We want to bid for a regional education authority's tender: a small desktop palletizing arm for its vocational schools, about 300 a year. Pupils build it from a kit, then program it to lift small smooth-topped cartons by suction and stack them. Since schools keep these things for years, a teacher must be able to take it apart and replace a worn part with ordinary hand tools.

It has to lift 100 g and keep the carton level all the way. It should pick and place anywhere from 210 to 260 mm from its turning axis, from the bench top up to 200 mm high, and sweep at least 270 degrees. Each driven joint should manage 90 degrees a second. What stands under the arm must fit in a 170 mm circle, because a toy conveyor runs past it; leads and anything that needn't move may lie beside it. For quick lessons it should stand loose on the bench and work out to 250 mm. For the full reach it may be fixed down. Pupils carry it from room to room, so 1.6 kg at most, everything included. It's used indoors, in dry classrooms.

The schools already have the control box, so that's fixed: 12 V, and the arm may draw 45 W at most. The box has three stepper motor outputs with adjustable current (four-way plugs, 2.5 mm pitch), three inputs for switches (three-way plugs, same pitch) and two switched 12 V outputs on screw terminals. We're a filament-printing shop with 220 mm square beds. We can drill and ream, but we have no machine tools, and two people pack all the kits.

The designer's answer:

## What the stack asks of the linkage

The cup must reach 260 mm at bench level and at 200 mm height. The shoulder axis is 128 mm up, and the cup hangs 52.5 mm ahead of the wrist and 50.5 mm below it. The angle between the links has to stay between 38 and 143 degrees, or the rod that works the forearm loses its leverage.

With two 140 mm links, the greatest shoulder-to-wrist distance is 2 × 140 × sin 71.5° = 265.5 mm. At the bench the wrist is 77.5 mm below the shoulder, so the cup reaches √(265.5² − 77.5²) + 52.5 = 306 mm. At 200 mm height it reaches 288 mm. Links of 120 mm would stop at 266 and 244 mm.

## Where the weight may sit

| Question | Chosen | Alternative | Why it loses |
|---|---|---|---|
| Elbow drive | motor on the turret, crank and push rod | motor at the elbow | 0.28 kg more at 140 mm adds 0.38 N m to the shoulder's 0.44, and moves weight outside the foot |
| Level tool | two parallelograms | wrist motor | the box has no fourth output |
| Reduction | GT2 belt, 20 to 90 teeth | printed gears | 0.2 mm of tooth play at 28.6 mm radius is 2.2 mm at the cup |
| Ratio | 4.5 | 3 | it would carry the load, but a full step grows from 2.2 to 3.3 mm at the cup |
| Full reach | foot screwed to the bench | ballast | even 0.25 kg, more than the mass limit leaves, adds only 0.12 N m at the foot's edge, with little to spare for starts and stops |

## Torque within 45 W

The motors are 38 mm long NEMA 17 steppers, giving 0.4 N m at 1.5 A. I budget one phase current per motor from the supply. Three at 1.5 A, plus 0.4 A for pump and valve, make 59 W; at 1.1 A the sum is 12 × (3.3 + 0.4) = 44 W. Each motor then holds 0.4 × 1.1/1.5 = 0.29 N m and runs with about 0.22, so a joint gets 1.3 N m holding and 1.0 moving.

- **Shoulder**, arm level: 0.285 kg of payload, tool, forearm and linkage at 140 mm, and 0.065 kg of upper arm at 70 mm, make 0.44 N m.
- **Elbow**: less, about 0.25 N m.
- **Base**: 0.35 kg taken wholly at 318 mm is 0.035 kg m². Reaching 90 deg/s in 0.1 s takes 0.56 N m.

At 90 deg/s a motor turns at only 68 rpm. The push rod sees most at the ends of its range: 1.3 N m / (39 mm × sin 143°) = 55 N.

## Keeping the carton level

A rear rod runs from an ear on the turret to a rocker on the elbow axis, and a front rod from the rocker to the wrist. The rear pivots sit 29 mm behind and 13 mm above their axes. An ear straight behind the shoulder would fall in line with the arm when it lies level, and lose all leverage; this one keeps 13 mm. The front pivots, 16 mm ahead and 19 mm above, also keep 13 mm at worst.

The M6 joints turn in flanged 6 × 13 × 5 bearings and the rod eyes in 4 × 13 × 5. Printed bosses touch only the inner rings. Each M6 nut on shoulder, elbow and wrist is run up until the side play goes, and its insert keeps the setting.

## Turning on a small foot

The foot ring is 105 mm across. The base motor hangs from the deck beside the axis and stands on the ring as a fourth leg; its plug reaches 67 mm from the axis.

At full stretch, 0.1 kg at 318 mm, 0.05 kg at 300 mm and about 0.2 kg at 130 mm tilt the turret with 0.71 N m. A 51105 thrust bearing takes this. An M6 bolt pulls the turret down through a 30 N/mm spring squeezed by 3 mm, or 90 N. With about 9 N of weight, on a ball circle of 16.75 mm radius, all balls stay loaded up to 99 × 16.75/2 = 0.83 N m. The spring also keeps its pull as the plastic creeps.

## Picking up

A 20 mm bellows cup seals over about 18.6 mm. At 0.4 bar it holds 11 N against a carton of 1 N. Its stem gives 10 mm on a light spring, 0.4 to 1.9 N, so pressing down doesn't lift a loose foot. Without power the valve joins cup and pump; powered, it vents the cup.

## Pieces from the printers

At 300 sets a year everything structural can come off the filament printers. The longest piece, the forearm with its tail, is 196 mm. Links lie down so that strands follow the load; pulleys stand axis upright for clean teeth. Bearing seats are reamed to 12.97 mm. What touches a warm motor is PETG.

| Piece | Material | How it prints |
|---|---|---|
| Foot ring | PETG | flat, support in nut pockets |
| Leg (3) | PLA | on its side |
| Deck | PETG | on its underside, finer layers |
| Base pulley | PLA | axis upright, spigot on top |
| Turret | PETG | on its floor |
| Switch bracket | PETG | on its mounting face |
| Arm pulley (2) | PLA | outer face down |
| Crank, forearm | PLA | flat |
| Upper arm | PLA | on its front face |
| Rocker, push rod, rear and front rods | PLA | flat, bevel up |
| Wrist | PLA | on its underside, support under the ear |
| Tool plate | PLA | on its underside |

Motors, belts, bearings, metal pulleys, switches, screws, pump, valve and suction holder are bought.

## Leads and hose

The air hose is tied to both levelling rods. The turret's four leads snap into a comb on the switch bracket, which takes their pull. They are cut to length, because spare length tied in a hank under the comb would swing round a circle of some 220 mm, where the conveyor runs. From the comb each runs free for about 410 mm to its plug. I estimate that the full turn takes 24 mm to reach a circle of 67 mm radius round the foot, 168 mm along it and 142 mm on to the plug, while the lead drops 84 mm: √((24 + 168 + 142)² + 84²) = 344 mm. A slip ring is not needed for 309 degrees.

## Building it and taking it apart

1. Press in the bearings. Join deck, base switch, legs, base motor and foot ring. A ring that is to be fixed is screwed to the bench on its own, because the legs cover its three screws; the finished arm is then screwed onto it.
2. Lay in the thrust bearing and base belt, set on the turret, and tighten the spring nut three turns from below.
3. Fit the turret motors, slid up, then the switch bracket.
4. Screw the push rod to the crank. Stack upper arm, shim and crank on a fitting pin, loop on the belts, lower the stack between the cheeks, and push the pin out with the shoulder bolt.
5. Slide the motors to tension the belts. Two screws of each motor lie under a large pulley's rim; a slot in the rim lets a 2 mm key through.
6. Add forearm, rocker, levelling rods, wrist and tool.

## Verdict on each target

- **100 g:** met at 1.1 A; 0.44 N m needed at the shoulder, 1.0 available moving. To be tested at the lower current that spares fingers.
- **Level carton:** met by geometry over both ranges; tilt from bearing play is to be tested.
- **210 to 260 mm, bench to 200 mm high:** met; 190 to 306 mm at the bench, 288 mm at 200 mm height.
- **270 degree sweep:** met by the joint, 309; that the leads and the air hose follow freely is to be tested.
- **90 deg/s:** met on torque at 1.1 A; to be tested with the finished leads and the lower current.
- **170 mm circle:** met; the lead comb reaches furthest as it turns, 2 × √(33.5² + 66²) = 148 mm. The leads fall to the bench outside the circle, as they may, but the turret draws them round, so their clearance from the conveyor is to be tested.
- **Loose to 250 mm:** to be tested; I estimate 280 mm with 100 g. A pupil's program can send it on to 318 mm, where it may tip, so the foot ring must spread further inside the 170 mm circle, with pump and valve moved out of its way, until the loose arm stands at any reach, starts and stops included. Its width, and the longer free run that leads and hose need to wrap round it, are to be worked out, and hard stops at 318 mm tested.
- **1.6 kg:** to be weighed; the bought parts come to about 1.2 kg, which leaves 0.4 kg for prints, guards, leads and hose.
- **12 V, 45 W:** met; 44 W is a cautious budget. At 90 deg/s each motor takes 3.6 W as heat and 1.6 W as work, which with 4.5 W for pump and valve makes 20 W before driver losses.
- **Control box plugs:** met in ways and pitch; three four-way, three three-way, and bare ends for the terminals. The plugs drawn are JST XH; the authority must confirm the box's connector series and pin order before leads are made.
- **Hand tools:** met, though the motor screws between the cheeks need an angled key, and the shoulder goes back together on a 6 × 37 mm fitting pin, which isn't in the model yet and must be packed with each kit. A trial build by pupils is still to be made.
- **300 a year on 220 mm beds:** met for size, 196 mm at most; not costed. The hours for printing, reaming and packing by two people are to be worked out.

What stays open: without power the arm sinks and the vacuum leaks away. How hard it lands on a hand is to be worked out, and if that hurts, a spring must carry the arm. Belts and linkage are uncovered, so fingers can be pinched. That one can't stay: screwed-on printed guards must cover the belts, crank and rods, and since the fold between upper arm and forearm has to stay open, the motor currents must come down until a finger trapped there isn't hurt. The guards' shape and weight, and those currents, are to be worked out. Only the home ends have printed stops; the control box must keep the links between 38 and 143 degrees. We have to ask the authority whether it can do so whatever a pupil programs; if not, the linkage needs printed stops at both angles. Nothing senses a lost carton. Placing accuracy rests on microstepping, since a full step is 2.2 mm at 318 mm; that the box offers it is a further question for the authority.

The model below still has bare belts and linkage, and the narrow foot. Both hold up its release.

design.py (build123d, millimetres) builds the pieces and their assembly, and ends with product, the parts list, where each made piece names the folder of its shop programs. Its other words: bodies: what moves as one, the first standing still; joins: how the copies of a body hold; joints: a tree, each at 0 in the pose drawn; stops: copies that meet at the end of a range; loops: pins that close a linkage; couples: gears, screws, belts and cables; springs: their two ends; cables: drawn only; order: each copy with the way it comes from, and how far; show: about six seconds of the product at work; beside: lies by the product; bends: pressed aside as the other moves; in_place: wound, tied or threaded where it sits; carries: the load of its use; yearly: how many are made in a year; spec: the ratings, loads, sizes and flows of such a product; drives: what moves each axis; tools: tool points with their payload. Part 1 of 2:

FILE: design.py
"""Desktop palletizing arm with suction cup: printed links, three belt-driven steppers, two levelling parallelograms."""

from math import asin, atan2, cos, degrees, pi, radians, sin, sqrt, tan

from build123d import *


# Linkage
link = 140  # upper arm, forearm and all three rods, pivot to pivot
shoulder_z = 128
crank_r = 39  # crank and forearm tail
rear_ear = (29, 13)  # turret ear and rear pivot of the rocker: behind and above their axis
front_ear = (16, 19)  # front pivot of the rocker and wrist ear: ahead of and above their axis
ear_eye = 13  # across the flats of each ear's end
lean, droop, base_yaw = 8, 27, -27
lean_range, droop_range, base_range = (-15, 90), (-18, 85), (-234, 75)  # at -15, -18 and 75 each home switch's button is 0.6 in
overrun = 2.5  # so far past home the upper arm and the crank meet their stops on the switch bracket, before the levers lie flat

# Fits in the prints
seat_d, flange_seat_d, lead_in = 12.97, 15.5, 0.4  # reamed seat of the 13 mm bearings; the press only takes out play, their flanges hold each link
m2_clear, m3_clear, m4_clear, m6_clear = 2.4, 3.4, 4.3, 6.3
m3_pilot, m3_pilot_l = 2.5, 8  # for screws that form their own thread
m2_head_room, m3_sink_d, m3_head_room = 4.5, 5.6, 6.4
m6_sink_d, m6_head_h = 11.3, 3.3  # ISO 7046 M6
motor_sink_d, motor_head_room = 6.72, 7.2  # ISO 10642 M3
nut_play, slip = 0.3, 0.4
axle_boss, pin_boss, boss_lead_in = (8.6, 0.5), (7.4, 0.8), 0.3  # across and high: printed bosses bear on the inner rings of the M6 and M4 pivots
cheek_play, fork_play = 0.2, 0.1  # on each side, between such a boss and the bearing that slides in past it

# Fasteners: nuts by across flats and height, cap screws by head and key, pan heads by diameter
nuts = {2: (4, 1.6), 3: (5.5, 2.4), 4: (7, 3.2), 6: (10, 5.2)}
cap_heads, pan_heads = {3: (5.5, 2.5), 4: (7, 3), 6: (10, 5)}, {2: 4, 3: 5.6}
lock_collars = {3: 1.6, 4: 1.8, 6: 1.8}
thin_nut_h, set_screw_d, set_screw_l = 2, 4, 5
m6_rim = m6_head_h - (m6_sink_d - 6) / 2
wrist_bolt_l = 35  # runs right through its lock nut's insert
hex_head_h, base_bolt_l, base_thread_l, button_d, button_h = 4, 45, 18, 7.6, 2.2
sleeve_bore, shim_d, shim_t, spacer_d = 6.1, 10, 1, 8

# Flanged bearings F686ZZ (6 x 13 x 5) and F624ZZ (4 x 13 x 5), thrust bearing 51105 (25 x 42 x 11)
bearing_d, bearing_w, flange_d, flange_t, ring_bore, land_686, land_624 = 13, 5, 15, 1, 11, 8.2, 6.9
seat_l, ring_chamfer = bearing_w - flange_t, 0.3
thrust_bore, thrust_d, thrust_h, race_t = 25, 42, 11, 3.2
# The base nut squeezes a spring of 30 N/mm by three turns: 90 N keep all the 51105's balls loaded up to 0.8 N m of tilt, and the lower F686 bears 110 N
preload_d, preload_wire, preload_l, preload_free, preload_turns = 9.4, 1.4, 8, 11, 4.5

# NEMA 17 stepper 17HS4401, 38 long
motor_w, motor_holes, motor_boss_d, motor_boss_h = 42.3, 31, 22, 2
shaft_d, shaft_flat, shaft_l = 5, 2, 23.5
front_cap_t, stack_t, rear_cap_t, cap_corner, stack_corner, tie_screw_sink = 8, 20, 10, 4, 5.5, 2.6
motor_l = front_cap_t + stack_t + rear_cap_t
socket_x, socket_z, socket_w, socket_h, socket_depth, plug_proud, plug_grip = 27.5, -32, 16, 6, 5, 1.2, 0.04  # JST PH, six pins
motor_bearing_d, motor_bearing_w, rear_bearing_z, rotor_d = 16, 5, -36.5, 22
coil_room_d, poles, pole_r, pole_w = 36, 8, 15, 3.5

# GT2 belt stage, 20 to 90 teeth; a belt of 200 gives the distance between centres
belt_pitch, belt_w, belt_back, belt_line, groove_d, groove_depth = 2, 6, 0.6, 0.254, 1.2, 0.76
big_teeth, small_teeth, centres = 90, 20, 38.3
big_r = big_teeth * belt_pitch / 2 / pi - belt_line
small_r = small_teeth * belt_pitch / 2 / pi - belt_line
pinion_d, pinion_hub, pinion_track, pinion_l, base_pinion_turn = 16, 7.4, 7.4, 16, 250
pulley_t, window_r, window_angle, pulley_screw_r = 7, (12, 22), 36, 10.5
pilot_h, pilot_bore, pulley_seat_l, pulley_sink = 1.5, 9, 4.8, 1
tension_slot, tension_shift = 3, 0.5  # each motor slides in slots: 2 toward its large pulley to fit the belt, and 1 away to tension it
# Each large pulley has a slot in place of one tooth; turned over the two motor screws that the rim covers, it lets a 2 mm key tighten them
key_slot_w, key_slot_r, arm_key_slot, base_key_slot = 3, 26.5, 134, 170

# Foot, legs and deck; x points to the base motor
foot_r, foot_w, foot_t, foot_bevel, foot_nut_z = 52.5, 10, 4, 0.6, 0.4
anchor_d, anchor_sink_d = 3.9, 7.4  # for 3.5 mm wood screws
leg_angles, leg_w, leg_toe, leg_flange_t, leg_flange_r, leg_pocket_r = (90, 180, 270), 38, 6.4, 7, 21.5, 4.2
foot_screw, deck_screw = (47.5, 14.5), (25, 14)  # out from the axis, and to each side
deck_z, deck_r, deck_t, deck_h, crown_r, skirt_x = 40, 34.5, 5.5, 14, 25, 26
deck_tip, deck_half, deck_bevel, socket_r, ledge_x = 60, 23, 3, 24.5, 45
bridge_t = deck_z - motor_l  # the base motor stands on the ring as a fourth leg
socket_floor, socket_seat_h, deck_hub_d, deck_hub_h, socket_relief = 4, 8, 22, 2 * seat_l, 0.8
socket_gap_w, socket_gap_angle = 5, 37
post_x, post_y, post_t, post_h, post_sink = (28, 40.4), 28.5, 5.5, 26, 1.6  # the striker meets the post 1.9 degrees past home
hood_x, hood_t = (33, 36), 3.2
post_switch = (31.5, 15.8)  # middle of the switch's two screws
thrust_z = deck_z + socket_floor
base_pulley_z, base_pulley_t, base_screw_r = thrust_z + thrust_h, 9.5, 14

# Turret; its origin is on the shoulder axis, and the arm points to -x
turret_z = base_pulley_z + base_pulley_t
floor_z, floor_t, floor_cove = turret_z - shoulder_z, 6, 4
cheek_in, cheek_out, cheek_half, cheek_top, cheek_crown, cheek_shoulder, cheek_bevel = 19.2, 25, 21.5, 11, 8, -2, 0.7
bolt_recess_d, bolt_recess, nut_recess, ear_nut_sink, motor_grip = 12.6, 3.5, 0.6, 4.8, 4
horn_x, horn_gap, horn_notch, horn_bevel = 34, 18, 6, 2.5
bracket_screw_y, bracket_screw_z = (cheek_in + cheek_out) / 2, (-30.5, -38)
striker, striker_t = [(0, -cheek_out), (12, -cheek_out), (12, -41.5), (20.5, -48), (17.5, -50.5), (14, -50.5), (6, -48)], 2.8  # presses the base's home switch

# Levels across the arm; the push rod is on the -y side, the levelling rods on the +y side
pulley_y = cheek_in - axle_boss[1] - cheek_play - flange_t  # outer faces of the arm pulleys
hub_y = pulley_y - pulley_t
crank_hub_t, crank_t = 6, 3.7
arm_y = -hub_y + crank_hub_t + flange_t + shim_t
fork_y, prong_near, prong_far = bearing_w + fork_play + axle_boss[1], -9, 11
rod_t = bearing_w
push_y = -hub_y + crank_t + pin_boss[1]  # outer face of the push rod
forearm_t = 2 * seat_l
tail_t = forearm_t / 2 - (push_y + rod_t + pin_boss[1])
rocker_y, rocker_t = prong_far + axle_boss[1] + flange_t, 2 * bearing_w - flange_t
front_rod_y, rear_rod_y = rocker_y + rocker_t + pin_boss[1], cheek_out + pin_boss[1]

# Upper arm, forearm, rocker and rods
arm_half, arm_corner, arm_wall, flare, fork_root = (12, 7.5), 4, 3, (96, 114), 115.5
arm_draft = degrees(atan2(arm_half[0] - arm_half[1], link))
arm_pockets, arm_pocket_l, arm_pocket_pitch, arm_pocket_x = 5, 15, 19, 21
pad_l, pad_t = 7, 2  # closes the back of the lowest pocket where it presses the shoulder's home switch
back_stop_z, back_stop_t = (15, 19), 2.8  # where the upper arm's lug meets the bracket's fin
fore_half, fore_rail, fore_eye, tail_eye, tail_ramp = (9.2, 4.5), 2.9, 21, 12, (-9, -17)
fore_windows, fore_window_l, fore_window_pitch, fore_window_x, fore_notch_x = 6, 14.3, 19.5, 14.8, 34.5
rocker_hub, rocker_crest, rocker_throat, rocker_bevel, rocker_nut_sink = 22, -14, -13.5, 1.4, 3
riser_d, riser_land = (10, 14.5), 0.5
rod_eye, eye_bevel, rod_w, push_w, rod_bevel, rod_knee = 20.5, 0.8, 10, 9, 2.5, (25, 11.3)

# Wrist and tool; the origin is on the wrist axis
wrist_half, wrist_near, wrist_prong, wrist_crease, wrist_nut_y, wrist_nut_x, wrist_ear_t, wrist_fork = 7, -18, -14, -13, 8.5, -7.5, 6, 12.5
wrist_far, ear_root_t, ear_root_x = rocker_y + rocker_t, 8.5, -5.5
step_x, tongue_x, plate_z, plate_t, block_x, block_t, lip_w, lip_t, lip_bevel = -20, -33, -2.5, 5.5, -42.5, 10, 4, 8.5, 1.2
plate_tip, plate_screw_x, plate_screw_pitch, plate_nut_z = -71, -26.5, 13, -4.5
plate_plan = [(step_x, 16.5), (-26, 19), (tongue_x, 19), (-42, 22), (plate_tip + 2, 22), (plate_tip, 20)]
stem_x, stem_d, stem_travel, stem_af, stem_hex, neck_d, barb_af, barb_hex, barb_l = -52.5, 5.5, 10, 11, 8, 7.4, 7, 3, 11
guide_d, guide_af, guide_hex, guide_l, guide_nut_h = 10, 12, 3.5, 12, 2.5
spring_d, spring_wire, spring_l, spring_free, spring_turns = 8.6, 0.5, 19, 22, 7  # 0.15 N/mm: 0.4 N at rest and 1.9 N at full stroke; 3 N would lift a loose foot
cup_d, cup_h, cup_collar_d, cup_collar, cup_gap, air_d, hose_d = 20, 16.5, 15.4, 7.5, 1, 2.5, 4
stop_l = (spring_l - stem_travel) / 2
cup_z = -guide_hex - spring_l - stem_hex - cup_gap  # under the tool plate

# Home switches: subminiature, 12.8 x 5.8 x 6.5 with two holes 6.5 apart
switch_l, switch_w, switch_top, switch_base, switch_holes, terminal_l, terminal_pitch = 12.8, 5.8, 5, -1.5, 6.5, 3.5, 5.08
lever_root, lever_tip, lever_w, lever_t, lever_curl, lever_tang = (-5.2, 5), (9.3, 10), 3.6, 0.3, 1.3, 3
bracket_t, bracket_z, fin_t, fin_y, low_fin_y, fin_nut_sink = 3, (-42, -24), 3.3, 6.7, -6.3, 1
switch_sink, crank_stop_t = 0.8, 3.7  # the shoulder's switch lies in a groove, clear of the crank pin
fin_plan = [(35, -29), (35, 12), (30, 22), (cheek_half, 22)]
low_fin_plan = [(40.5, -33.5), (40.5, -27.5), (cheek_half + bracket_t, -21.5), (cheek_half, -21.5)]
grip_x, grip_y, grip_d, grip_mouth, grip_t, grip_wall = 30, (4.6, -9.2), 2.2, 1.8, 3, 3  # the two switch leads snap into a lug that takes their pull
comb_x, comb_y, comb_z, comb_arm_w = 30.5, 64.5, (-42, -46, -50, -54), 8  # all four leads of the turret snap into a comb that stands out beyond the deck
comb_rib_z, comb_rib_h, comb_rib_t = -41.5, 7, 4.5  # runs on under the bracket's screws, so that the comb bears a pull of 30 N
shoulder_switch, shoulder_switch_tilt = (32, 27), 107  # radius and angle about the shoulder
elbow_switch, elbow_switch_tilt = (33.9, -28.3), 20  # behind and below the shoulder

# Pump, valve, hose and leads
pump_at, pump_yaw, pump_d, can_d, can_l, tag_r, tag_l = (-50, -100), 73, 27, 24.4, 31, 9, 2.5
can_cap_d, can_seam, can_vent_d, can_vent_r = 22.4, 0.4, 2, 8.8
pump_body_l, diaphragm_t, diaphragm_squeeze, pump_head_l, pump_port, pump_screw_r, nozzle_l = 17, 1, 0.1, 6, 5, 10.5, 6
valve_at, valve_yaw, valve_l, valve_w, valve_h, valve_cap, yoke_t = (32, -70), -20, 14, 12, 11, 5.5, 1
front_tie, rear_tie, tie_w, tie_t = 55, 84, 2.5, 0.9  # ties: along each rod from the rocker
bight_at, bight_r, bight_pitch, plug_row, plug_pitch = (22, 220), 30, 3, (80, 135), 13  # the free loop on the table, and the plugs at its end
lead_d, xh_pitch, xh_l, xh_t = 2.4, 2.5, 7.8, 4

UP = (Align.CENTER, Align.CENTER, Align.MIN)
DOWN = (Align.CENTER, Align.CENTER, Align.MAX)
AHEAD = (Align.MIN, Align.CENTER, Align.CENTER)
X, Y, Z, NX, NY, NZ = (1, 0, 0), (0, 1, 0), (0, 0, 1), (-1, 0, 0), (0, -1, 0), (0, 0, -1)


# ---------------------------------------------------------------- sketches and features that several pieces share


def polar(r, angle):
    return r * cos(radians(angle)), r * sin(radians(angle))


def in_plane(r, angle):
    """A step in the arm's plane; the angle runs from +x toward +z."""
    x, z = polar(r, angle)
    return Vector(x, 0, z)


def swung(x, y, angle):
    """A point turned about the origin."""
    (a, b), (c, d) = polar(x, angle), polar(y, angle + 90)
    return a + c, b + d


def octagon(across, x=0, y=0, turn=0):
    """Corners of an octagon, counter-clockwise from the one just past +x."""
    corners = (polar(across / 2 / cos(pi / 8), turn + 22.5 + 45 * k) for k in range(8))
    return [(x + u, y + v) for u, v in corners]


def both_sides(half):
    """Corners that are symmetric about x, from their half on +y."""
    return [*half, *((x, -y) for x, y in reversed(half))]


def cut_square(r, flat):
    """Corners of a square of half-width r, cut off so that its faces keep the half-length flat."""
    return both_sides([(r, flat), (flat, r), (-flat, r), (-r, flat)])


def outline(corners, plane=Plane.XY):
    """A sketch of one polygon."""
    area = sum(a[0] * b[1] - b[0] * a[1] for a, b in zip(corners, [*corners[1:], corners[0]]))
    with BuildSketch(plane) as sketch:
        Polygon(*(corners if area > 0 else corners[::-1]), align=None)
    return sketch.sketch


def section_y(y):
    """The x-z plane at y; extrusions from it run toward -y."""
    return Plane.XZ.offset(-y)


def taper(half, x):
    """Half-width of a link at x."""
    return half[0] + (half[1] - half[0]) * x / link


def turned(corners):
    """A solid of revolution about z, from its (r, z) corners."""
    with BuildPart() as part:
        revolve(outline(corners, Plane.XZ), Axis.Z)
    return part.part


def bore(d, z0, z1, low=lead_in, high=lead_in):
    """The room of a bore along z, with a lead-in at each end."""
    corners = [(0, z0), (d / 2 + low, z0), (d / 2, z0 + low), (d / 2, z1 - high), (d / 2 + high, z1), (0, z1)]
    return turned(list(dict.fromkeys(corners)))


def boss(d, height):
    """A boss on z = 0 that touches a bearing's inner ring only; its cone leads the bearing in."""
    return turned([(0, 0), (d / 2 + height, 0), (d / 2, height), (0, height)])


def key_slot(angle, length):
    """The room of a slot through the rim of a large pulley, along z."""
    with BuildPart() as room:
        with BuildSketch():
            with PolarLocations(big_r, 1, angle):
                SlotCenterToCenter(2 * (big_r - key_slot_r), key_slot_w)
        extrude(amount=length)
    return room.part


def grip_slots(x, spots):
    """A sketch of the slots that leads snap into from +x."""
    with BuildSketch() as slots:
        with Locations(*[(x, y) for y in spots]):
            Circle(grip_d / 2)
            Rectangle(grip_wall, grip_mouth, align=(Align.MIN, Align.CENTER))
    return slots.sketch


def nut_pocket(d, depth, turn=0):
    """The room of a captive nut, under z = 0."""
    with BuildPart() as room:
        with BuildSketch():
            RegularPolygon((nuts[d][0] + nut_play) / 2, 6, major_radius=False, rotation=turn)
        extrude(amount=-depth)
    return room.part


def motor_slot(above):
    """The room of a countersunk slot along x, for a motor screw whose head ends at the origin."""
    with BuildPart() as room:
        for z, width in ((0, motor_sink_d), ((m3_clear - motor_sink_d) / 2, m3_clear)):
            with BuildSketch(Plane((-tension_shift, 0, z))):
                SlotCenterToCenter(tension_slot, width)
        loft()
        for amount, width in ((above, motor_head_room), (-motor_grip, m3_clear)):
            with BuildSketch(Plane((-tension_shift, 0, 0))):
                SlotCenterToCenter(tension_slot, width)
            extrude(amount=amount)
    return room.part


def toothed(r, teeth):
    """A sketch of a GT2 pulley."""
    with BuildSketch() as wheel:
        Circle(r)
        with PolarLocations(r - groove_depth + groove_d, teeth):
            SlotCenterToCenter(groove_d, groove_d, mode=Mode.SUBTRACT)
    return wheel.sketch


# Hole patterns
motor_corners = [(x * motor_holes / 2, y * motor_holes / 2) for x in (-1, 1) for y in (-1, 1)]
foot_screws = [Rot(0, 0, a) * Pos(foot_screw[0], s * foot_screw[1]) for a in leg_angles for s in (-1, 1)]
deck_screws = [Rot(0, 0, a) * Pos(deck_screw[0], s * deck_screw[1]) for a in leg_angles for s in (-1, 1)]
anchor_holes = [polar(foot_screw[0], a) for a in leg_angles]
pulley_screws = [polar(pulley_screw_r, 45 + 90 * k) for k in range(4)]
base_screws = [polar(base_screw_r, 45 + 90 * k) for k in range(4)]
plate_screws, long_plate_screw = [(plate_screw_x, s * plate_screw_pitch) for s in (-1, 1)], (plate_screw_x, 0)
bracket_screws = [(s * bracket_screw_y, z) for s in (-1, 1) for z in bracket_screw_z]
switch_screws = [(-switch_holes / 2, 0), (switch_holes / 2, 0)]
pump_screws = [polar(pump_screw_r, 30 + 120 * k) for k in range(3)]

# Corners of the crank's two ends
crank_hub, crank_tip = cut_square(arm_half[0], arm_half[0] - arm_corner), octagon(tail_eye, crank_r)

# Walls that carry the switches: x along the lever, z away from the wall
post_seat = Plane((post_switch[0], post_y, post_switch[1]), x_dir=Z, z_dir=NY)
fin_seat = Plane(in_plane(*shoulder_switch) + Vector(0, fin_y + switch_sink, 0), x_dir=in_plane(1, shoulder_switch_tilt), z_dir=NY)
low_seat = Plane((elbow_switch[0], low_fin_y, elbow_switch[1]), x_dir=in_plane(1, 180 - elbow_switch_tilt), z_dir=NY)


# ---------------------------------------------------------------- printed pieces


def make_foot_ring():
    with BuildPart() as ring:
        extrude(outline(cut_square(foot_r, leg_w / 2)), foot_t)
        extrude(outline(cut_square(foot_r - foot_w, leg_w / 2)), foot_t, mode=Mode.SUBTRACT)
        chamfer(ring.edges().group_by(Axis.Z)[-1], foot_bevel)
        with Locations((centres, 0, bridge_t)):  # the ring runs on under the base motor
            Box(motor_w + 2, motor_w + 2, foot_t, align=UP, mode=Mode.SUBTRACT)
        with Locations(*[Pos(0, 0, foot_nut_z + thin_nut_h) * place for place in foot_screws]):
            Hole(m4_clear / 2)
            add(nut_pocket(4, foot_t, 30), mode=Mode.SUBTRACT)
        with Locations(*[(x, y, foot_t) for x, y in anchor_holes]):  # the ring is screwed to the bench through these, and the legs then cover them
            CounterSinkHole(anchor_d / 2, anchor_sink_d / 2, foot_t, 90)
    return ring.part


def make_leg():
    toe_z, flange_z = foot_t + leg_toe, deck_z - leg_flange_t
    profile = [(foot_r - foot_w, foot_t), (foot_r, foot_t), (foot_r, toe_z), (foot_r - 1.5, toe_z), (deck_r, deck_z),
               (leg_flange_r, deck_z), (leg_flange_r, flange_z), (deck_r - foot_w / 2, flange_z)]
    with BuildPart() as leg:
        extrude(outline(profile, Plane.XZ), leg_w / 2, both=True)
        for side in (-1, 1):
            with BuildSketch(Plane.XY.offset(toe_z)):  # room for the foot screw's head
                with Locations((foot_screw[0] + foot_w / 2, side * (foot_screw[1] + foot_w / 2))):
                    RectangleRounded(foot_w + 2 * leg_pocket_r, foot_w + 2 * leg_pocket_r, leg_pocket_r)
            extrude(amount=deck_z, mode=Mode.SUBTRACT)
            with Locations((foot_screw[0], side * foot_screw[1], toe_z)):
                Hole(m4_clear / 2, leg_toe)
            with Locations((deck_screw[0], side * deck_screw[1], deck_z)):
                Hole(m3_clear / 2, leg_flange_t)
    return leg.part


def make_deck():
    flat, thrust_seat_r = leg_w / 2, (thrust_d + slip) / 2
    skirt = both_sides([(skirt_x, deck_half), (flat, deck_r), (-flat, deck_r), (-deck_r, flat)])
    crown = [(x * crown_r / deck_r, y * crown_r / deck_r) for x, y in skirt]
    overhang = both_sides([(deck_tip, deck_half - deck_bevel), (deck_tip - deck_bevel, deck_half), (0, deck_half)])
    ledge = [(flat, 0), (ledge_x, 0), (ledge_x, deck_r - deck_bevel), (ledge_x - deck_bevel, deck_r), (flat, deck_r)]
    ramp = [(deck_r, deck_t - deck_bevel), (deck_r, deck_t), (deck_r - deck_bevel, deck_t)]
    hood = [(post_x[0], post_y), *((x, post_y - switch_w) for x in hood_x), (hood_x[1], post_y)]
    socket = [(deck_hub_d / 2, socket_floor), (thrust_seat_r, socket_floor), (thrust_seat_r, socket_seat_h), (thrust_seat_r + socket_relief, socket_seat_h + socket_relief),
              (thrust_seat_r + socket_relief, deck_h), (0, deck_h), (0, deck_hub_h), (deck_hub_d / 2, deck_hub_h)]
    with BuildPart() as deck:
        extrude(outline(overhang), deck_t)
        chamfer(deck.edges().group_by(Axis.Z)[-1].filter_by(lambda e: e.center().X > deck_tip - deck_bevel + 1), deck_bevel)
        extrude(outline(ledge), deck_t)
        extrude(outline(ramp, Plane.YZ.offset(flat)), post_x[0] - flat, mode=Mode.SUBTRACT)
        extrude(outline(skirt), deck_t)
        loft([outline(skirt, Plane.XY.offset(deck_t)), outline(crown, Plane.XY.offset(deck_h))])
        with Locations((centres, 0, deck_t)):
            Box(motor_w, motor_w - 2, deck_h, align=UP, mode=Mode.SUBTRACT)
        Cylinder(socket_r, deck_h, align=UP)
        add(turned(socket), mode=Mode.SUBTRACT)  # the 51105 housing washer lies loose in this seat and centres itself on its balls
        add(bore(seat_d, 0, deck_hub_h), mode=Mode.SUBTRACT)
        with BuildSketch(Plane((centres - tension_shift, 0, 0))):  # NEMA 17 pilot and holes, slotted to tension the belt
            SlotCenterToCenter(tension_slot, motor_boss_d + 0.6)
        extrude(amount=deck_t, mode=Mode.SUBTRACT)
        with Locations(*[(centres + x, y, motor_grip) for x, y in motor_corners]):
            add(motor_slot(deck_h), mode=Mode.SUBTRACT)
        with Locations(*[Rot(0, 0, side * socket_gap_angle) * Pos(thrust_seat_r, 0, socket_seat_h) for side in (-1, 1)]):
            Box(socket_gap_w, socket_gap_w, deck_h, align=UP, mode=Mode.SUBTRACT)  # opens the socket's wall where the inner motor screws leave less than a strand
        with Locations(*[Pos(0, 0, deck_h) * place for place in deck_screws]):
            CounterBoreHole(m3_clear / 2, m3_head_room / 2, deck_h - socket_floor, deck_h)
        with Locations((post_x[0], post_y, 0)):  # post of the base's home switch
            Box(post_x[1] - post_x[0], post_t, post_h, align=Align.MIN)
        extrude(outline(hood, Plane.XY.offset(post_h)), -hood_t)
        with Locations(Location(post_seat) * Pos(0, 0, -post_t) * Rot(180, 0, 0)):
            with Locations(*switch_screws):
                CounterBoreHole(m2_clear / 2, m2_head_room / 2, post_sink, post_t)
    return deck.part


def make_base_pulley():
    with BuildPart() as pulley:
        extrude(toothed(big_r, big_teeth), base_pulley_t)
        add(key_slot(base_key_slot, base_pulley_t), mode=Mode.SUBTRACT)
        Cylinder((thrust_bore - slip) / 2, race_t, align=DOWN)  # spigot in the 51105 shaft washer
        chamfer(pulley.edges().group_by(Axis.Z)[0], 0.6)
        add(bore(m6_clear, -race_t, base_pulley_t), mode=Mode.SUBTRACT)
        with Locations(*[(x, y, base_pulley_t) for x, y in base_screws]):
            Hole(m3_pilot / 2, m3_pilot_l)
    return pulley.part


def make_turret():
    top, cheek_t, cove = floor_z + floor_t, cheek_out - cheek_in, floor_cove
    profile = [(-cheek_half, cheek_shoulder), (-cheek_crown, cheek_top), (cheek_crown, cheek_top), (cheek_half, cheek_shoulder),
               (cheek_half, top + cove), (cheek_half + cove, top), (cheek_half + cove, floor_z),
               (horn_bevel - horn_x, floor_z), (-horn_x, floor_z + horn_bevel), (-horn_x, top - 1), (horn_bevel - horn_x, top + 1.5),
               (0.5 - cheek_half - cove, top + 1.5), (-cheek_half, top + cove + 1)]
    eye = octagon(ear_eye, *rear_ear)
    ear = [(cheek_crown - 2, cheek_top), eye[2], eye[1], eye[0], eye[7], (cheek_half, cheek_shoulder - 2.5), (cheek_crown - 2, cheek_shoulder)]
    channel = [(-cheek_in, horn_x), (-cheek_in, top + cove), (cove - cheek_in, top), (cheek_in - cove, top), (cheek_in, top + cove), (cheek_in, horn_x)]
    notch = both_sides([(-horn_x - 1, horn_gap / 2 + 2), (horn_notch - horn_x, horn_gap / 2)])
    floor = Plane.XY.offset(floor_z)
    with BuildPart() as turret:
        extrude(outline(profile, Plane.XZ), cheek_out, both=True)
        extrude(outline(ear, section_y(cheek_out)), cheek_t)
        chamfer([e for e in turret.edges() if abs(e.center().Y) > cheek_out - 0.01 and e.center().Z > top + cove + 1], cheek_bevel)
        extrude(outline(channel, Plane.YZ), 2 * horn_x, both=True, mode=Mode.SUBTRACT)
        chamfer([e for e in turret.edges() if abs(abs(e.center().Y) - cheek_in) < 0.01 and e.center().Z > 0 and e.center().X < cheek_crown], lead_in)
        extrude(outline(notch, floor), floor_t + 2, mode=Mode.SUBTRACT)
        with Locations(floor):
            add(key_slot(base_key_slot, floor_t + cove), mode=Mode.SUBTRACT)
        extrude(outline(striker, floor), striker_t)
        for side in (-1, 1):
            corner = [(-horn_x, side * cheek_in), (5 - horn_x, side * cheek_out), (-horn_x, side * cheek_out)]
            extrude(outline(corner, floor), floor_t + 2, mode=Mode.SUBTRACT)
            with Locations(Plane((0, side * cheek_in, 0), z_dir=(0, -side, 0))):
                add(boss(*axle_boss))
            with Locations(Plane((0, side * cheek_out, 0), x_dir=X, z_dir=(0, side, 0))):
                add(bore(m6_clear, -cheek_t - axle_boss[1], -bolt_recess, boss_lead_in, 0), mode=Mode.SUBTRACT)
                Hole(bolt_recess_d / 2, nut_recess if side > 0 else bolt_recess)
                if side > 0:
                    add(nut_pocket(6, bolt_recess, 30), mode=Mode.SUBTRACT)
            # NEMA 17 pilot and holes, slotted to tension the belt
            pilot = octagon(motor_boss_d + tension_slot, 0, tension_shift - centres)
            extrude(outline(pilot, section_y(side * cheek_out)), side * cheek_t, mode=Mode.SUBTRACT)
            with Locations(*[Plane((x, side * (cheek_out - motor_grip), z - centres), x_dir=NZ, z_dir=(0, -side, 0)) for x, z in motor_corners]):
                add(motor_slot(cheek_t + cove - motor_grip + 1), mode=Mode.SUBTRACT)
            with Locations(*[Plane((side * cheek_half, y, z), z_dir=(side, 0, 0)) for y, z in bracket_screws]):
                Hole(m3_pilot / 2, m3_pilot_l)
        with Locations(Plane((rear_ear[0], cheek_out, rear_ear[1]), z_dir=Y)):
            add(boss(*pin_boss))
            add(bore(m4_clear, -cheek_t, pin_boss[1], 0, boss_lead_in), mode=Mode.SUBTRACT)
        with Locations(section_y(cheek_in)):
            with Locations(rear_ear):
                add(nut_pocket(4, ear_nut_sink, 30), mode=Mode.SUBTRACT)  # the ear's nut is sunk to clear the belt
        with Locations((0, 0, top)):
            Hole(m6_clear / 2, floor_t)
            add(nut_pocket(6, hex_head_h), mode=Mode.SUBTRACT)  # holds the base bolt's head, so that its nut is set from below
            with Locations(*base_screws):
                CounterSinkHole(m3_clear / 2, m3_sink_d / 2, floor_t, 90)
    return turret.part


def make_switch_bracket():
    (x0, x1), (z0, z1) = (cheek_half, cheek_half + bracket_t), bracket_z
    (u0, v0), (u1, v1) = (swung(*corner, droop_range[0] - overrun) for corner in (crank_hub[6], crank_tip[6]))
    crank_stop = [(x0, z1), (x1, z1), *((x, v0 + (v1 - v0) * (x - u0) / (u1 - u0)) for x in (x1, x0))]
    comb_end, comb_low, comb_top = comb_y + grip_t / 2, comb_z[-1] - grip_wall, z0 + comb_arm_w
    with BuildPart() as bracket:
        extrude(outline([(x0, z0), (x1, z0), (x1, z1), (x0, z1)], Plane.XZ), cheek_out, both=True)
        for y, plan in ((fin_y, fin_plan), (low_fin_y, low_fin_plan)):
            extrude(outline([(x0, z0), (x1, z0), *plan], section_y(y + fin_t)), fin_t)
        extrude(outline(crank_stop, section_y(low_fin_y)), crank_stop_t)
        with BuildSketch(Plane.XY.offset(z0)):
            with Locations((x0, grip_y[1] - grip_wall - 1)):
                Rectangle(grip_x + grip_wall - x0, fin_y - grip_y[1] + grip_wall + 1, align=Align.MIN)
            add(grip_slots(grip_x, grip_y), mode=Mode.SUBTRACT)
        extrude(amount=grip_t)
        with Locations((x0, cheek_out, z0)):  # the comb and its arm
            Box(bracket_t, comb_end - cheek_out, comb_arm_w, align=Align.MIN)
        with Locations((x0, fin_y, comb_rib_z - comb_rib_t)):
            Box(comb_rib_h, comb_end - fin_y, comb_rib_t, align=Align.MIN)
        with BuildSketch(section_y(comb_end)):
            with Locations((x0, comb_low)):
                Rectangle(comb_x + grip_wall - x0, comb_top - comb_low, align=Align.MIN)
            add(grip_slots(comb_x, comb_z), mode=Mode.SUBTRACT)
        extrude(amount=grip_t)
        with Locations(fin_seat):
            Box(switch_l + slip, 2 * switch_l, switch_sink, align=UP, mode=Mode.SUBTRACT)
        for seat, wall in ((fin_seat, fin_t - switch_sink), (low_seat, fin_t)):
            with Locations(seat):
                with Locations(*switch_screws):
                    Hole(m2_clear / 2, wall)
                    with Locations((0, 0, fin_nut_sink - wall)):
                        add(nut_pocket(2, fin_nut_sink), mode=Mode.SUBTRACT)
        with Locations(*[Plane((x1, y, z), z_dir=X) for y, z in bracket_screws]):
            CounterSinkHole(m3_clear / 2, m3_sink_d / 2, bracket_t, 90)
    return bracket.part


def make_arm_pulley():
    funnel = (seat_d - pilot_bore) / 2
    with BuildPart() as pulley:
        extrude(toothed(big_r, big_teeth), pulley_t)
        add(key_slot(arm_key_slot, pulley_t), mode=Mode.SUBTRACT)
        with BuildSketch():  # windows
            with PolarLocations(0, 4):
                Polygon((0, 0), polar(big_r, -window_angle / 2), polar(big_r, window_angle / 2), align=None)
            Circle(window_r[1], mode=Mode.INTERSECT)
            Circle(window_r[0], mode=Mode.SUBTRACT)
        extrude(amount=pulley_t, mode=Mode.SUBTRACT)
        Cylinder((bearing_d - slip) / 2, pulley_t + pilot_h, align=UP)  # pilot in the link's bearing bore
        chamfer(pulley.edges().group_by(Axis.Z)[-1], lead_in)
        add(bore(seat_d, 0, pulley_seat_l, high=0), mode=Mode.SUBTRACT)
        add(bore(pilot_bore, pulley_seat_l, pulley_t + pilot_h, low=funnel, high=0), mode=Mode.SUBTRACT)
        with Locations(*[Plane((x, y, 0), z_dir=NZ) for x, y in pulley_screws]):
            Hole(m3_head_room / 2, pulley_sink)
            with Locations((0, 0, -pulley_sink)):
                CounterSinkHole(m3_clear / 2, m3_sink_d / 2, pulley_t - pulley_sink, 90)
    return pulley.part


def make_crank():
    with BuildPart() as crank:
        extrude(outline([*crank_tip[:2], *crank_hub[1:7], *crank_tip[6:]]), crank_t)
        extrude(outline(crank_hub), crank_hub_t)
        add(bore(seat_d, 0, crank_hub_t), mode=Mode.SUBTRACT)
        with Locations(*[(x, y, crank_hub_t) for x, y in pulley_screws]):
            Hole(m3_pilot / 2)
        with Locations((crank_r, 0, crank_t)):
            add(boss(*pin_boss))
            add(bore(m4_clear, -crank_t, pin_boss[1], high=boss_lead_in), mode=Mode.SUBTRACT)
    return crank.part


def make_upper_arm():
    heel, end = -arm_half[0], link + arm_half[1]
    profile = both_sides([(end, arm_half[1] - arm_corner), *((x, taper(arm_half, x)) for x in (end - arm_corner, heel + arm_corner)), (heel, arm_half[0] - arm_corner)])
    fork = [(end, -fork_y - lead_in), (end - lead_in, -fork_y), (fork_root, -fork_y), (fork_root, fork_y), (end - lead_in, fork_y), (end, fork_y + lead_in)]
    plan = [(heel, -hub_y), (flare[0], -hub_y), (flare[0] + 1, -prong_far), (end, -prong_far), *fork,
            (end, -prong_near), (flare[1], -prong_near), (flare[0], -arm_y), (heel, -arm_y)]
    pad = [(arm_pocket_x + x, y - taper(arm_half, arm_pocket_x + x)) for x, y in ((0, 0), (pad_l, 0), (pad_l, pad_t), (0, pad_t))]
    low, high = (swung(cheek_half, z, overrun - 90 - lean_range[0]) for z in back_stop_z)
    back_stop = [(low[0] - arm_corner, pad_t - arm_half[0]), low, high, (high[0], pad_t - arm_half[0])]
    with BuildPart() as arm:
        extrude(outline(profile), prong_far, both=True)
        extrude(outline(plan, Plane.XZ), 2 * arm_half[0], both=True, mode=Mode.INTERSECT)
        for k in range(arm_pockets):
            x0 = arm_pocket_x + k * arm_pocket_pitch
            x1, near_wall = x0 + arm_pocket_l, -arm_y - arm_wall
            widened = max(x1 - flare[0], 0) * (arm_y - prong_near) / (flare[1] - flare[0])
            pocket = [(x0, arm_wall - hub_y), (x1, arm_wall - hub_y), (x1, near_wall + widened), (x0, near_wall)]
            extrude(outline(pocket, Plane.XZ), 2 * arm_half[0], both=True, mode=Mode.SUBTRACT)
        extrude(outline(pad, Plane.XY.offset(-hub_y)), hub_y - arm_y)
        extrude(outline(back_stop, Plane.XY.offset(-hub_y)), back_stop_t)
        add(bore(seat_d, -hub_y, -arm_y - flange_t), mode=Mode.SUBTRACT)
        with Locations((0, 0, -arm_y)):
            Hole(flange_seat_d / 2, flange_t)
        with Locations(*[Plane((x, y, -hub_y), z_dir=NZ) for x, y in pulley_screws]):
            Hole(m3_pilot / 2, m3_pilot_l)
        with Locations(*[Plane((link, 0, z), z_dir=facing) for z, facing in ((fork_y, NZ), (-fork_y, Z), (-prong_far, NZ))]):
            add(boss(*axle_boss))
        with Locations((link, 0)):
            add(bore(m6_clear, -prong_far - axle_boss[1], axle_boss[1] - fork_y, boss_lead_in, boss_lead_in), mode=Mode.SUBTRACT)
            add(bore(m6_clear, fork_y - axle_boss[1], -prong_near, low=boss_lead_in), mode=Mode.SUBTRACT)
    with BuildPart() as lying:  # its front face is square to y
        add(arm.part, rotation=(0, 0, arm_draft))
    return lying.part


def make_forearm():
    tail = octagon(tail_eye, -crank_r)
    edge = taper(fore_half, fore_notch_x)
    notch = [(fore_notch_x - 2, edge + 0.5), (fore_notch_x - 0.7, edge - 1), (fore_notch_x + 0.7, edge - 1), (fore_notch_x + 2, edge + 0.5)]
    relief = [(tail_ramp[0], forearm_t), (tail_ramp[1], tail_t), (-crank_r - tail_eye, tail_t), (-crank_r - tail_eye, forearm_t)]
    with BuildPart() as forearm:
        extrude(outline(both_sides([(link, fore_half[1]), (0, fore_half[0]), tail[2], tail[3]])), forearm_t)
        extrude(outline(octagon(fore_eye, link)), forearm_t)
        extrude(outline(notch), forearm_t, mode=Mode.SUBTRACT)
        with BuildSketch() as windows:
            for k in range(fore_windows):
                x0 = fore_window_x + k * fore_window_pitch
                add(outline(both_sides([(x, taper(fore_half, x) - fore_rail) for x in (x0 + fore_window_l, x0)])))
            fillet(windows.vertices(), 0.7)
        extrude(amount=forearm_t, mode=Mode.SUBTRACT)
        extrude(outline(relief, Plane.XZ), fore_eye, both=True, mode=Mode.SUBTRACT)  # room for the push rod
        with Locations((0, 0), (link, 0)):
            add(bore(seat_d, 0, forearm_t), mode=Mode.SUBTRACT)
        with Locations((-crank_r, 0, tail_t)):
            add(boss(*pin_boss))
            add(bore(m4_clear, -tail_t, pin_boss[1], high=boss_lead_in), mode=Mode.SUBTRACT)
    return forearm.part


def make_rocker():
    front, rear = front_ear, (-rear_ear[0], rear_ear[1])
    hub, nose, heel = octagon(rocker_hub), octagon(ear_eye, *front), octagon(ear_eye, *rear)
    shape = [*hub[4:], hub[0], nose[7], nose[0], nose[1], (rocker_crest, nose[1][1]), *heel[2:6], (rocker_throat, heel[5][1]), hub[3]]
    riser_t, (neck, rim) = rear_rod_y - front_rod_y, (d / 2 for d in riser_d)
    riser = [(0, 0), (neck, 0), (neck, riser_t - riser_land - rim + neck), (rim, riser_t - riser_land), (rim, riser_t), (0, riser_t)]
    with BuildPart() as rocker:
        extrude(outline(shape), rocker_t)
        chamfer(rocker.edges().group_by(Axis.Z)[-1], rocker_bevel)
        with Locations((*rear, rocker_t)):  # brings the rear rod level with the turret's ear, and is wider than the eye's bore
            add(turned(riser))
        add(bore(seat_d, 0, rocker_t - flange_t), mode=Mode.SUBTRACT)
        with Locations((0, 0, rocker_t)):
            Hole(flange_seat_d / 2, flange_t)
        for pivot, height in ((front, rocker_t), (rear, rocker_t + riser_t)):
            with Locations(pivot):
                with Locations((0, 0, height)):
                    add(boss(*pin_boss))
                add(bore(m4_clear, 0, height + pin_boss[1], high=boss_lead_in), mode=Mode.SUBTRACT)
                with Locations((0, 0, rocker_nut_sink)):
                    add(nut_pocket(4, rocker_nut_sink), mode=Mode.SUBTRACT)
    return rocker.part


def rod(width, *knee, first_flange_under=False):
    """A bevelled bar through the knee, if it has one, with an octagonal bearing eye at each end.

    Each eye lies between its bearing's flange and the link that it is screwed to.
    """
    line = [(0, 0), *knee, (link, 0)]
    ways = [atan2(b[1] - a[1], b[0] - a[0]) for a, b in zip(line, line[1:])]
    mitres = [((a + b) / 2, 1 / cos((a - b) / 2)) for a, b in zip([ways[0], *ways], [*ways, ways[-1]])]

    def bar(half, z):
        left, right = ([(x - s * half * k * sin(a), y + s * half * k * cos(a)) for (x, y), (a, k) in zip(line, mitres)] for s in (1, -1))
        return outline(left + right[::-1], Plane.XY.offset(z))

    with BuildPart() as part:
        loft([bar(width / 2, 0), bar(width / 2, rod_t - rod_bevel), bar(width / 2 - rod_bevel, rod_t)], ruled=True)
        for x, angle in ((0, ways[0]), (link, ways[-1])):
            levels = ((rod_eye, 0), (rod_eye, rod_t - eye_bevel), (rod_eye - 2 * eye_bevel, rod_t))
            loft([outline(octagon(across, x, 0, degrees(angle)), Plane.XY.offset(z)) for across, z in levels], ruled=True)
        with Locations(Plane((0, 0, 0), z_dir=NZ) if first_flange_under else Plane.XY.offset(rod_t), (link, 0, rod_t)):
            add(bore(seat_d, -rod_t, -flange_t, low=0), mode=Mode.SUBTRACT)
            Hole(flange_seat_d / 2, flange_t)
    return part.part


def make_push_rod():
    return rod(push_w, first_flange_under=True)


def make_front_rod():
    return rod(rod_w, rod_knee)


def make_rear_rod():
    with BuildPart() as part:
        mirror(make_front_rod(), Plane.XZ)
    return part.part


def make_wrist():
    pivot = (-front_ear[0], front_ear[1])
    end, eye = octagon(2 * wrist_half), octagon(ear_eye, *pivot)
    profile = [end[0], end[1], (step_x, wrist_half), (step_x, plate_z), (tongue_x, plate_z), (tongue_x, -wrist_half), end[6], end[7]]
    ear = [end[1], *eye[1:5], (step_x + 2, wrist_half + 3), (step_x, wrist_half), (step_x, 0), (0, 0)]
    ear_root = [end[1], (ear_root_x, eye[7][1]), eye[7], eye[6], eye[5], *ear[5:]]
    waist = [(step_x, wrist_near), (wrist_crease, wrist_prong), (wrist_half, wrist_prong), (wrist_half, wrist_near)]
    fork = both_sides([(wrist_half, fork_y + lead_in), (wrist_half - lead_in, fork_y), (-wrist_fork, fork_y)])
    nut_room = [(wrist_nut_x, wrist_nut_y), (wrist_half, wrist_nut_y), (wrist_half, wrist_far), (wrist_nut_x, wrist_far)]
    with BuildPart() as wrist:
        extrude(outline(profile, section_y(wrist_far)), wrist_far - wrist_near)
        extrude(outline(ear, section_y(wrist_far)), wrist_ear_t)
        extrude(outline(ear_root, section_y(wrist_far - wrist_ear_t)), ear_root_t - wrist_ear_t)
        for room in (waist, fork, nut_room):
            extrude(outline(room), wrist_half, both=True, mode=Mode.SUBTRACT)
        with Locations(*[Plane((0, side * fork_y, 0), z_dir=(0, -side, 0)) for side in (-1, 1)]):
            add(boss(*axle_boss))
            add(bore(m6_clear, 0, axle_boss[1], 0, boss_lead_in), mode=Mode.SUBTRACT)
        with Locations(section_y(wrist_prong)):
            CounterSinkHole(m6_clear / 2, m6_sink_d / 2, wrist_far - wrist_prong, 90)
        with Locations(Plane((pivot[0], wrist_far, pivot[1]), z_dir=Y)):
            add(boss(*pin_boss))
            add(bore(m4_clear, -wrist_ear_t, pin_boss[1], high=boss_lead_in), mode=Mode.SUBTRACT)
        for d, clear, screws in ((4, m4_clear, plate_screws), (3, m3_clear, [long_plate_screw])):
            with Locations(*[(x, y, plate_nut_z) for x, y in screws]):
                Hole(clear / 2)
                add(nut_pocket(d, wrist_half), mode=Mode.SUBTRACT)
    return wrist.part


def make_tool_plate():
    profile = [(step_x, 0), (step_x, block_t), (block_x - 2, block_t), (block_x - 2, block_t - 1), (block_x, plate_t + 1), (block_x, plate_t),
               (plate_tip + lip_w, plate_t), (plate_tip + lip_w, lip_t - lip_bevel), (plate_tip + lip_w - lip_bevel, lip_t), (plate_tip, lip_t), (plate_tip, 0)]
    with BuildPart() as plate:
        extrude(outline(both_sides(plate_plan)), block_t)
        extrude(outline(profile, Plane.XZ), -plate_tip, both=True, mode=Mode.INTERSECT)
        with Locations(*plate_screws):
            Hole(m4_clear / 2)
        with Locations(long_plate_screw):
            Hole(m3_clear / 2)
        with Locations((stem_x, 0)):
            add(bore(guide_d + 0.3, 0, plate_t), mode=Mode.SUBTRACT)
        with BuildSketch(Plane((stem_x, 0, plate_t))):  # pocket for the guide's nut
            RegularPolygon((guide_af + nut_play) / 2, 6, major_radius=False)
        extrude(amount=-guide_nut_h, mode=Mode.SUBTRACT)
    return plate.part


# ---------------------------------------------------------------- bought: fasteners and bearings


def shank(d, length):
    return [(0, -length), (0.39 * d, -length), (d / 2, 0.11 * d - length)]


def cross_recess(d, z):
    with BuildPart() as recess:
        for plane in (Plane.XZ, Plane.YZ):
            extrude(outline([(-0.55 * d, z), (-0.15 * d, z - 0.45 * d), (0.15 * d, z - 0.45 * d), (0.55 * d, z)], plane), 0.11 * d, both=True)
    return recess.part


def hex_recess(key, z, depth):
    with BuildPart() as recess:
        with BuildSketch(Plane.XY.offset(z)):
            RegularPolygon(key / 2, 6, major_radius=False)
        extrude(amount=-depth)
    return recess.part


def make_cap_screw(d, length):
    head, key = cap_heads[d]
    with BuildPart() as screw:
        add(turned([*shank(d, length), (d / 2, 0), (head / 2, 0), (head / 2, 0.9 * d), (head / 2 - 0.1 * d, d), (0, d)]))
        add(hex_recess(key, d, 0.55 * d), mode=Mode.SUBTRACT)
    return screw.part


def make_button_screw(d, length):
    """The crank pin; its low head passes the shoulder's home switch"""
    with BuildPart() as screw:
        add(turned([*shank(d, length), (d / 2, 0), (button_d / 2, 0), (button_d / 2, button_h), (0, button_h)]))
        fillet(screw.edges().group_by(Axis.Z)[-1], 0.85 * button_h)
        add(hex_recess(2.5, button_h, 0.6 * button_h), mode=Mode.SUBTRACT)
    return screw.part


def make_hex_bolt(d, length):
    with BuildPart() as bolt:
        add(make_nut(d, nuts[d][0], hex_head_h))
        add(turned([*shank(d, length), (d / 2, hex_head_h), (0, hex_head_h)]))
    return bolt.part


def make_countersunk_screw(d, length):
    head, rim = {3: (m3_sink_d, 0), 6: (m6_sink_d, m6_rim)}[d]
    with BuildPart() as screw:
        add(turned([*shank(d, length), (d / 2, (d - head) / 2 - rim), *([(head / 2, -rim)] if rim else []), (head / 2, 0), (0, 0)]))
        add(cross_recess(d, 0), mode=Mode.SUBTRACT)
    return screw.part


def make_motor_screw():
    """M3 x 8 countersunk; a hexagon socket in place of the cross lets a key reach it between the cheeks"""
    with BuildPart() as screw:
        add(turned([*shank(3, 8), (1.5, 1.5 - motor_sink_d / 2), (motor_sink_d / 2, 0), (0, 0)]))
        add(hex_recess(2, 0, 1.3), mode=Mode.SUBTRACT)
    return screw.part


def make_pan_screw(d, length):
    with BuildPart() as screw:
        add(turned([*shank(d, length), (d / 2, 0), (pan_heads[d] / 2, 0), (pan_heads[d] / 2, 0.8 * d), (0, 0.8 * d)]))
        fillet(screw.edges().group_by(Axis.Z)[-1], 0.42 * d)
        add(cross_recess(d, 0.8 * d), mode=Mode.SUBTRACT)
    return screw.part


def make_set_screw():
    with BuildPart() as screw:
        add(turned([*shank(set_screw_d, set_screw_l), (set_screw_d / 2, 0), (0, 0)]))
        add(hex_recess(2, 0, 1.5), mode=Mode.SUBTRACT)
    return screw.part


def make_nut(d, af, height, collar=0):
    corner = af / sqrt(3) + 0.01
    ease = (corner - af / 2) * tan(radians(30))
    with BuildPart() as nut:
        add(hex_recess(af, height, height))
        add(turned([(0, 0), (af / 2 - 0.01, 0), (corner, ease), (corner, height - ease), (af / 2 - 0.01, height), (0, height)]), mode=Mode.INTERSECT)
        if collar:
            with Locations((0, 0, height)):
                Cone(0.47 * af, 0.4 * af, collar, align=UP)
        Hole(d / 2)
    return nut.part


def make_ring(inside, outside, length):
    with BuildPart() as ring:
        Cylinder(outside / 2, length, align=UP)
        Hole(inside / 2)
    return ring.part


def make_base_spring():
    """As fitted, with its ends ground."""
    with BuildPart() as spring:
        with BuildLine():
            coil = Helix(preload_l / preload_turns, preload_l, (preload_d - preload_wire) / 2)
        with BuildSketch(Plane(coil @ 0, z_dir=coil % 0)):
            Circle(preload_wire / 2)
        sweep(is_frenet=True)
        Box(2 * preload_d, 2 * preload_d, preload_l, align=UP, mode=Mode.INTERSECT)
    return spring.part


def ball_track(land):
    """Radius of the ball circle and of one ball."""
    return (ring_bore + land) / 4, (ring_bore - land) / 4 + 0.25

def make_outer_ring(land):
    """Outer ring of a flanged bearing, with its two shields; the flange bears on z = 0."""
    r, low, lip, shield = bearing_d / 2, -seat_l, land / 2 + 0.05, ring_bore / 2
    track, ball = ball_track(land)
    with BuildPart() as ring:
        add(turned([(lip, low + 0.3), (shield, low + 0.3), (shield, low), (r - 0.2, low), (r, low + 0.2), (r, 0), (flange_d / 2, 0), (flange_d / 2, flange_t),
                    (shield, flange_t), (shield, flange_t - 0.3), (lip, flange_t - 0.3), (lip, flange_t - 0.7), (shield, flange_t - 0.7), (shield, low + 0.7), (lip, low + 0.7)]))
        with Locations((0, 0, low + bearing_w / 2)):
            Torus(track, ball + 0.02, mode=Mode.SUBTRACT)
    return ring.part


def make_inner_ring(d, land):
    """Inner ring with its balls."""
    track, ball = ball_track(land)
    with BuildPart() as ring:
        add(turned([(d / 2, ring_chamfer - seat_l), (d / 2 + ring_chamfer, -seat_l), (land / 2, -seat_l), (land / 2, flange_t),
                    (d / 2 + ring_chamfer, flange_t), (d / 2, flange_t - ring_chamfer)]))
        with Locations((0, 0, bearing_w / 2 - seat_l)):
            with PolarLocations(track, 7, 20):
                Sphere(ball)
    return ring.part


def make_thrust_race():
    """Housing washer of the 51105, with its balls and cage."""
    with BuildPart() as race:
        add(make_ring(thrust_bore + 1, thrust_d, race_t))
        with Locations((0, 0, thrust_h / 2 - 0.5)):
            add(make_ring(thrust_bore + 2, thrust_d - 2, 1))
        with Locations((0, 0, thrust_h / 2 - 0.06)):
            with PolarLocations((thrust_bore + thrust_d) / 4, 15):
                Sphere(thrust_h / 2 - race_t + 0.04)
    return race.part


# ---------------------------------------------------------------- bought: stepper, pulley and belt


def motor_slice(z, length, corner):
    with BuildPart() as part:
        extrude(outline(cut_square(motor_w / 2, motor_w / 2 - corner), Plane.XY.offset(z)), -length)
        fillet(part.edges().filter_by(Axis.Z), 2)
        with Locations(*[(x, y, z) for x, y in motor_corners]):
            Hole(1.5)
    return part.part


def pole_sketch():
    with BuildSketch(Plane.XY.offset(-front_cap_t)) as sketch:
        with PolarLocations(pole_r, poles):
            Rectangle(10, pole_w)
    return sketch.sketch


def make_motor_front_cap():
    with BuildPart() as cap:
        add(motor_slice(0, front_cap_t, cap_corner))
        add(make_ring(shaft_d + 3, motor_boss_d, motor_boss_h))
        Cylinder(motor_bearing_d / 2, front_cap_t, align=DOWN, mode=Mode.SUBTRACT)
        with Locations((0, 0, -motor_bearing_w)):
            Cylinder(coil_room_d / 2, front_cap_t, align=DOWN, mode=Mode.SUBTRACT)
    return cap.part


def make_motor_stator():
    with BuildPart() as stator:
        add(motor_slice(-front_cap_t, stack_t, stack_corner))
        Hole(coil_room_d / 2)
        extrude(pole_sketch(), -stack_t)
        Cylinder(rotor_d / 2 + 0.15, motor_l, align=DOWN, mode=Mode.SUBTRACT)
    return stator.part


def make_motor_winding():
    with BuildPart() as winding:
        with BuildSketch(Plane.XY.offset(2 - front_cap_t)):
            Circle(pole_r + 2.2)
            Circle(pole_r + 1.2, mode=Mode.SUBTRACT)
            with PolarLocations(pole_r - 0.2, poles):
                Rectangle(4.6, 8)
        extrude(amount=-stack_t - 4)
        extrude(pole_sketch(), -stack_t, mode=Mode.SUBTRACT)
    return winding.part


def make_motor_rear_cap():
    face = -front_cap_t - stack_t
    with BuildPart() as cap:
        add(motor_slice(face, rear_cap_t, cap_corner))
        with Locations((motor_w / 2, 0, -motor_l)):  # shelf under the socket
            Box(9, socket_w, motor_l + socket_z - socket_h / 2, align=UP)
        chamfer(cap.faces().sort_by(Axis.Z)[0].outer_wire().edges(), 0.5)
        with Locations((0, 0, face)):
            CounterBoreHole(motor_bearing_d / 2, coil_room_d / 2, face - rear_bearing_z - motor_bearing_w, face - rear_bearing_z)
            Hole(4.3)
        with Locations(*[(x, y, -motor_l) for x, y in motor_corners]):
            Cylinder(pan_heads[3] / 2 + 0.3, tie_screw_sink, align=UP, mode=Mode.SUBTRACT)
    return cap.part


def make_motor_socket():
    with BuildPart() as socket:
        with Locations((motor_w / 2, 0, socket_z)):
            Box(socket_x - motor_w / 2, socket_w, socket_h, align=AHEAD)
        with Locations((socket_x - socket_depth, 0, socket_z)):
            Box(socket_depth, socket_w - 2, socket_h - 2, align=AHEAD, mode=Mode.SUBTRACT)
            with Locations((0, 0, socket_h / 2 - 1)):  # keyway
                Box(socket_depth, socket_w / 2, 1, align=AHEAD, mode=Mode.SUBTRACT)
    return socket.part


def make_motor_plug():
    """JST PHR-6, with its origin in the socket's mouth."""
    with BuildPart() as plug:
        with Locations((-socket_depth, 0, 0)):
            Box(socket_depth + plug_proud, socket_w - 2 + plug_grip, socket_h - 2, align=AHEAD)
            with Locations((0, 0, socket_h / 2 - 1)):  # key
                Box(socket_depth + plug_proud, socket_w / 2 - 0.2, 0.9, align=AHEAD)
        with Locations(Plane.YZ.offset(plug_proud)):
            with GridLocations(2, 0, 6, 1):
                Box(1.3, 2, 3, mode=Mode.SUBTRACT)
    return plug.part


def make_motor_rotor():
    r, collar, z0, z1 = shaft_d / 2 - 0.01, 3.5, -front_cap_t - stack_t, -front_cap_t
    rear, front = rear_bearing_z + motor_bearing_w + 0.1, -motor_bearing_w - 0.1
    with BuildPart() as rotor:
        add(turned([(0, 1 - motor_l), (r, 1 - motor_l), (r, rear), (collar, rear), (collar, z0), (rotor_d / 2, z0), (rotor_d / 2, z1), (collar, z1),
                    (collar, front), (r, front), (r, shaft_l - lead_in), (r - lead_in, shaft_l), (0, shaft_l)]))
        with Locations((shaft_flat, 0, shaft_l)):
            Box(shaft_d, shaft_d, 19, align=(Align.MIN, Align.CENTER, Align.MAX), mode=Mode.SUBTRACT)
    return rotor.part


def make_motor_pulley():
    with BuildPart() as pulley:
        extrude(toothed(small_r, small_teeth), pinion_l)
        Cylinder(pinion_d / 2, pinion_hub, align=UP)
        with Locations((0, 0, pinion_l)):
            Cylinder(pinion_d / 2, pinion_l - pinion_hub - pinion_track, align=DOWN)
        add(bore(shaft_d, 0, pinion_l), mode=Mode.SUBTRACT)
        with Locations(*[Plane((*polar(pinion_d / 2, a), pinion_hub / 2), z_dir=(*polar(1, a), 0)) for a in (0, 90)]):
            Hole(set_screw_d / 2, pinion_d / 2)
    return pulley.part


def make_belt():
    """Closed GT2 belt from the large pulley at the origin to the small one on +x; it has teeth on the free runs only"""
    slope = degrees(asin((big_r - small_r) / centres))
    run = sqrt(centres**2 - (big_r - small_r) ** 2)
    start, along = Vector(polar(big_r, 90 - slope)), Vector(polar(1, -slope))
    teeth = [start + along * s for s in range(7, int(run) - 2, belt_pitch)]
    with BuildPart() as belt:
        with BuildSketch():
            for more, mode in ((belt_back, Mode.ADD), (0, Mode.SUBTRACT)):
                (x0, y0), (x1, y1) = polar(big_r + more, 90 - slope), polar(small_r + more, 90 - slope)
                with BuildLine():
                    ThreePointArc((x0, y0), (-big_r - more, 0), (x0, -y0))
                    Line((x0, -y0), (centres + x1, -y1))
                    ThreePointArc((centres + x1, -y1), (centres + small_r + more, 0), (centres + x1, y1))
                    Line((centres + x1, y1), (x0, y0))
                make_face(mode=mode)
            with Locations(*[(p.X, side * p.Y) for p in teeth for side in (-1, 1)]):
                Circle(belt_back - 0.02)
        extrude(amount=belt_w / 2, both=True)
    return belt.part


# ---------------------------------------------------------------- bought: switches, plugs and ties


def make_switch():
    """Its x runs along the lever, its y toward the button; the origin lies between its holes."""
    with BuildPart() as switch:
        with Locations((0, (switch_top + switch_base) / 2)):
            Box(switch_l, switch_top - switch_base, switch_w)
        with Locations((-1.5, switch_top)):  # button
            Box(1.2, 1.8, 2.9)
        with Locations((0, switch_base - terminal_l / 2)):
            with GridLocations(terminal_pitch, 0, 3, 1):
                Box(0.9, terminal_l, 0.5)
        with Locations((lever_root[0] - lever_t / 2, switch_top - lever_tang / 2)):  # slot of the lever
            Box(lever_t, lever_tang, lever_w, mode=Mode.SUBTRACT)
        with Locations(*switch_screws):
            Hole(1.1)
    return switch.part


def make_switch_lever():
    (x0, y0), (x1, y1) = lever_root, lever_tip
    knee = (x1 - lever_curl + lever_t, y1 - 0.4)
    with BuildPart() as lever:
        with BuildSketch():
            with Locations(lever_tip):
                Circle(lever_curl)
                Circle(lever_curl - lever_t, mode=Mode.SUBTRACT)
            with Locations((x1, knee[1] - lever_curl)):
                Rectangle(3 * lever_curl, 2 * lever_curl, mode=Mode.SUBTRACT)
            add(outline([(x0 - lever_t, y0 - lever_tang), (x0, y0 - lever_tang), (x0, y0), knee, (knee[0], knee[1] + lever_t), (x0 - lever_t, y0 + lever_t)]))
        extrude(amount=lever_w / 2, both=True)
    return lever.part


def make_lead_plug(pins):
    """JST XH housing; the lead enters at the origin, along +x."""
    width = xh_pitch * pins + 2.3
    with BuildPart() as plug:
        Box(xh_l, width - 1.5, xh_t, align=AHEAD)
        Box(1, width, xh_t, align=AHEAD)
        with Locations(*[(0, side * (width / 2 - 1.8), xh_t / 2) for side in (-1, 1)]):  # keys
            Box(xh_l - 1.3, 0.8, 1.2, align=AHEAD)
        with Locations(Plane.YZ.offset(xh_l)):
            with GridLocations(xh_pitch, 0, pins, 1):
                Box(1, 1, xh_l, mode=Mode.SUBTRACT)
    return plug.part


def make_hose_tie():
    """Cable tie round a levelling rod (on +y) and the hose behind it."""
    half, hose_r = rod_w / 2, hose_d / 2 + 0.6
    loop = outline([(half, -1), (half, rod_t - rod_bevel), (half - rod_bevel, rod_t), (rod_bevel - half, rod_t), (-half, rod_t - rod_bevel), (-half, -1),
                    (-hose_r, -2 * hose_r), (hose_r, -2 * hose_r)])
    with BuildPart() as tie:
        with BuildSketch():
            offset(loop, tie_t)
            with Locations((half + 1.2, -3.5)):  # head and cut tail
                Rectangle(3.4, 3.6, rotation=-30)
                with Locations((2, -1.2)):
                    Rectangle(6, tie_t, rotation=-30)
            add(loop, mode=Mode.SUBTRACT)
        extrude(amount=tie_w / 2, both=True)
    return tie.part


# ---------------------------------------------------------------- bought: suction tool, pump and valve


def make_stem_guide():
    """M10 x 1 guide; its hexagon bears on z = 0."""
    with BuildPart() as guide:
        with Locations((0, 0, -guide_hex)):
            add(make_nut(air_d, guide_af, guide_hex))
        Cylinder(guide_d / 2, guide_l, align=UP)
        chamfer(guide.edges().group_by(Axis.Z)[-1], 0.5)
        Cylinder(stem_d / 2 + 0.6, guide_hex + stop_l, align=DOWN)
        Hole(stem_d / 2 + 0.04)
    return guide.part
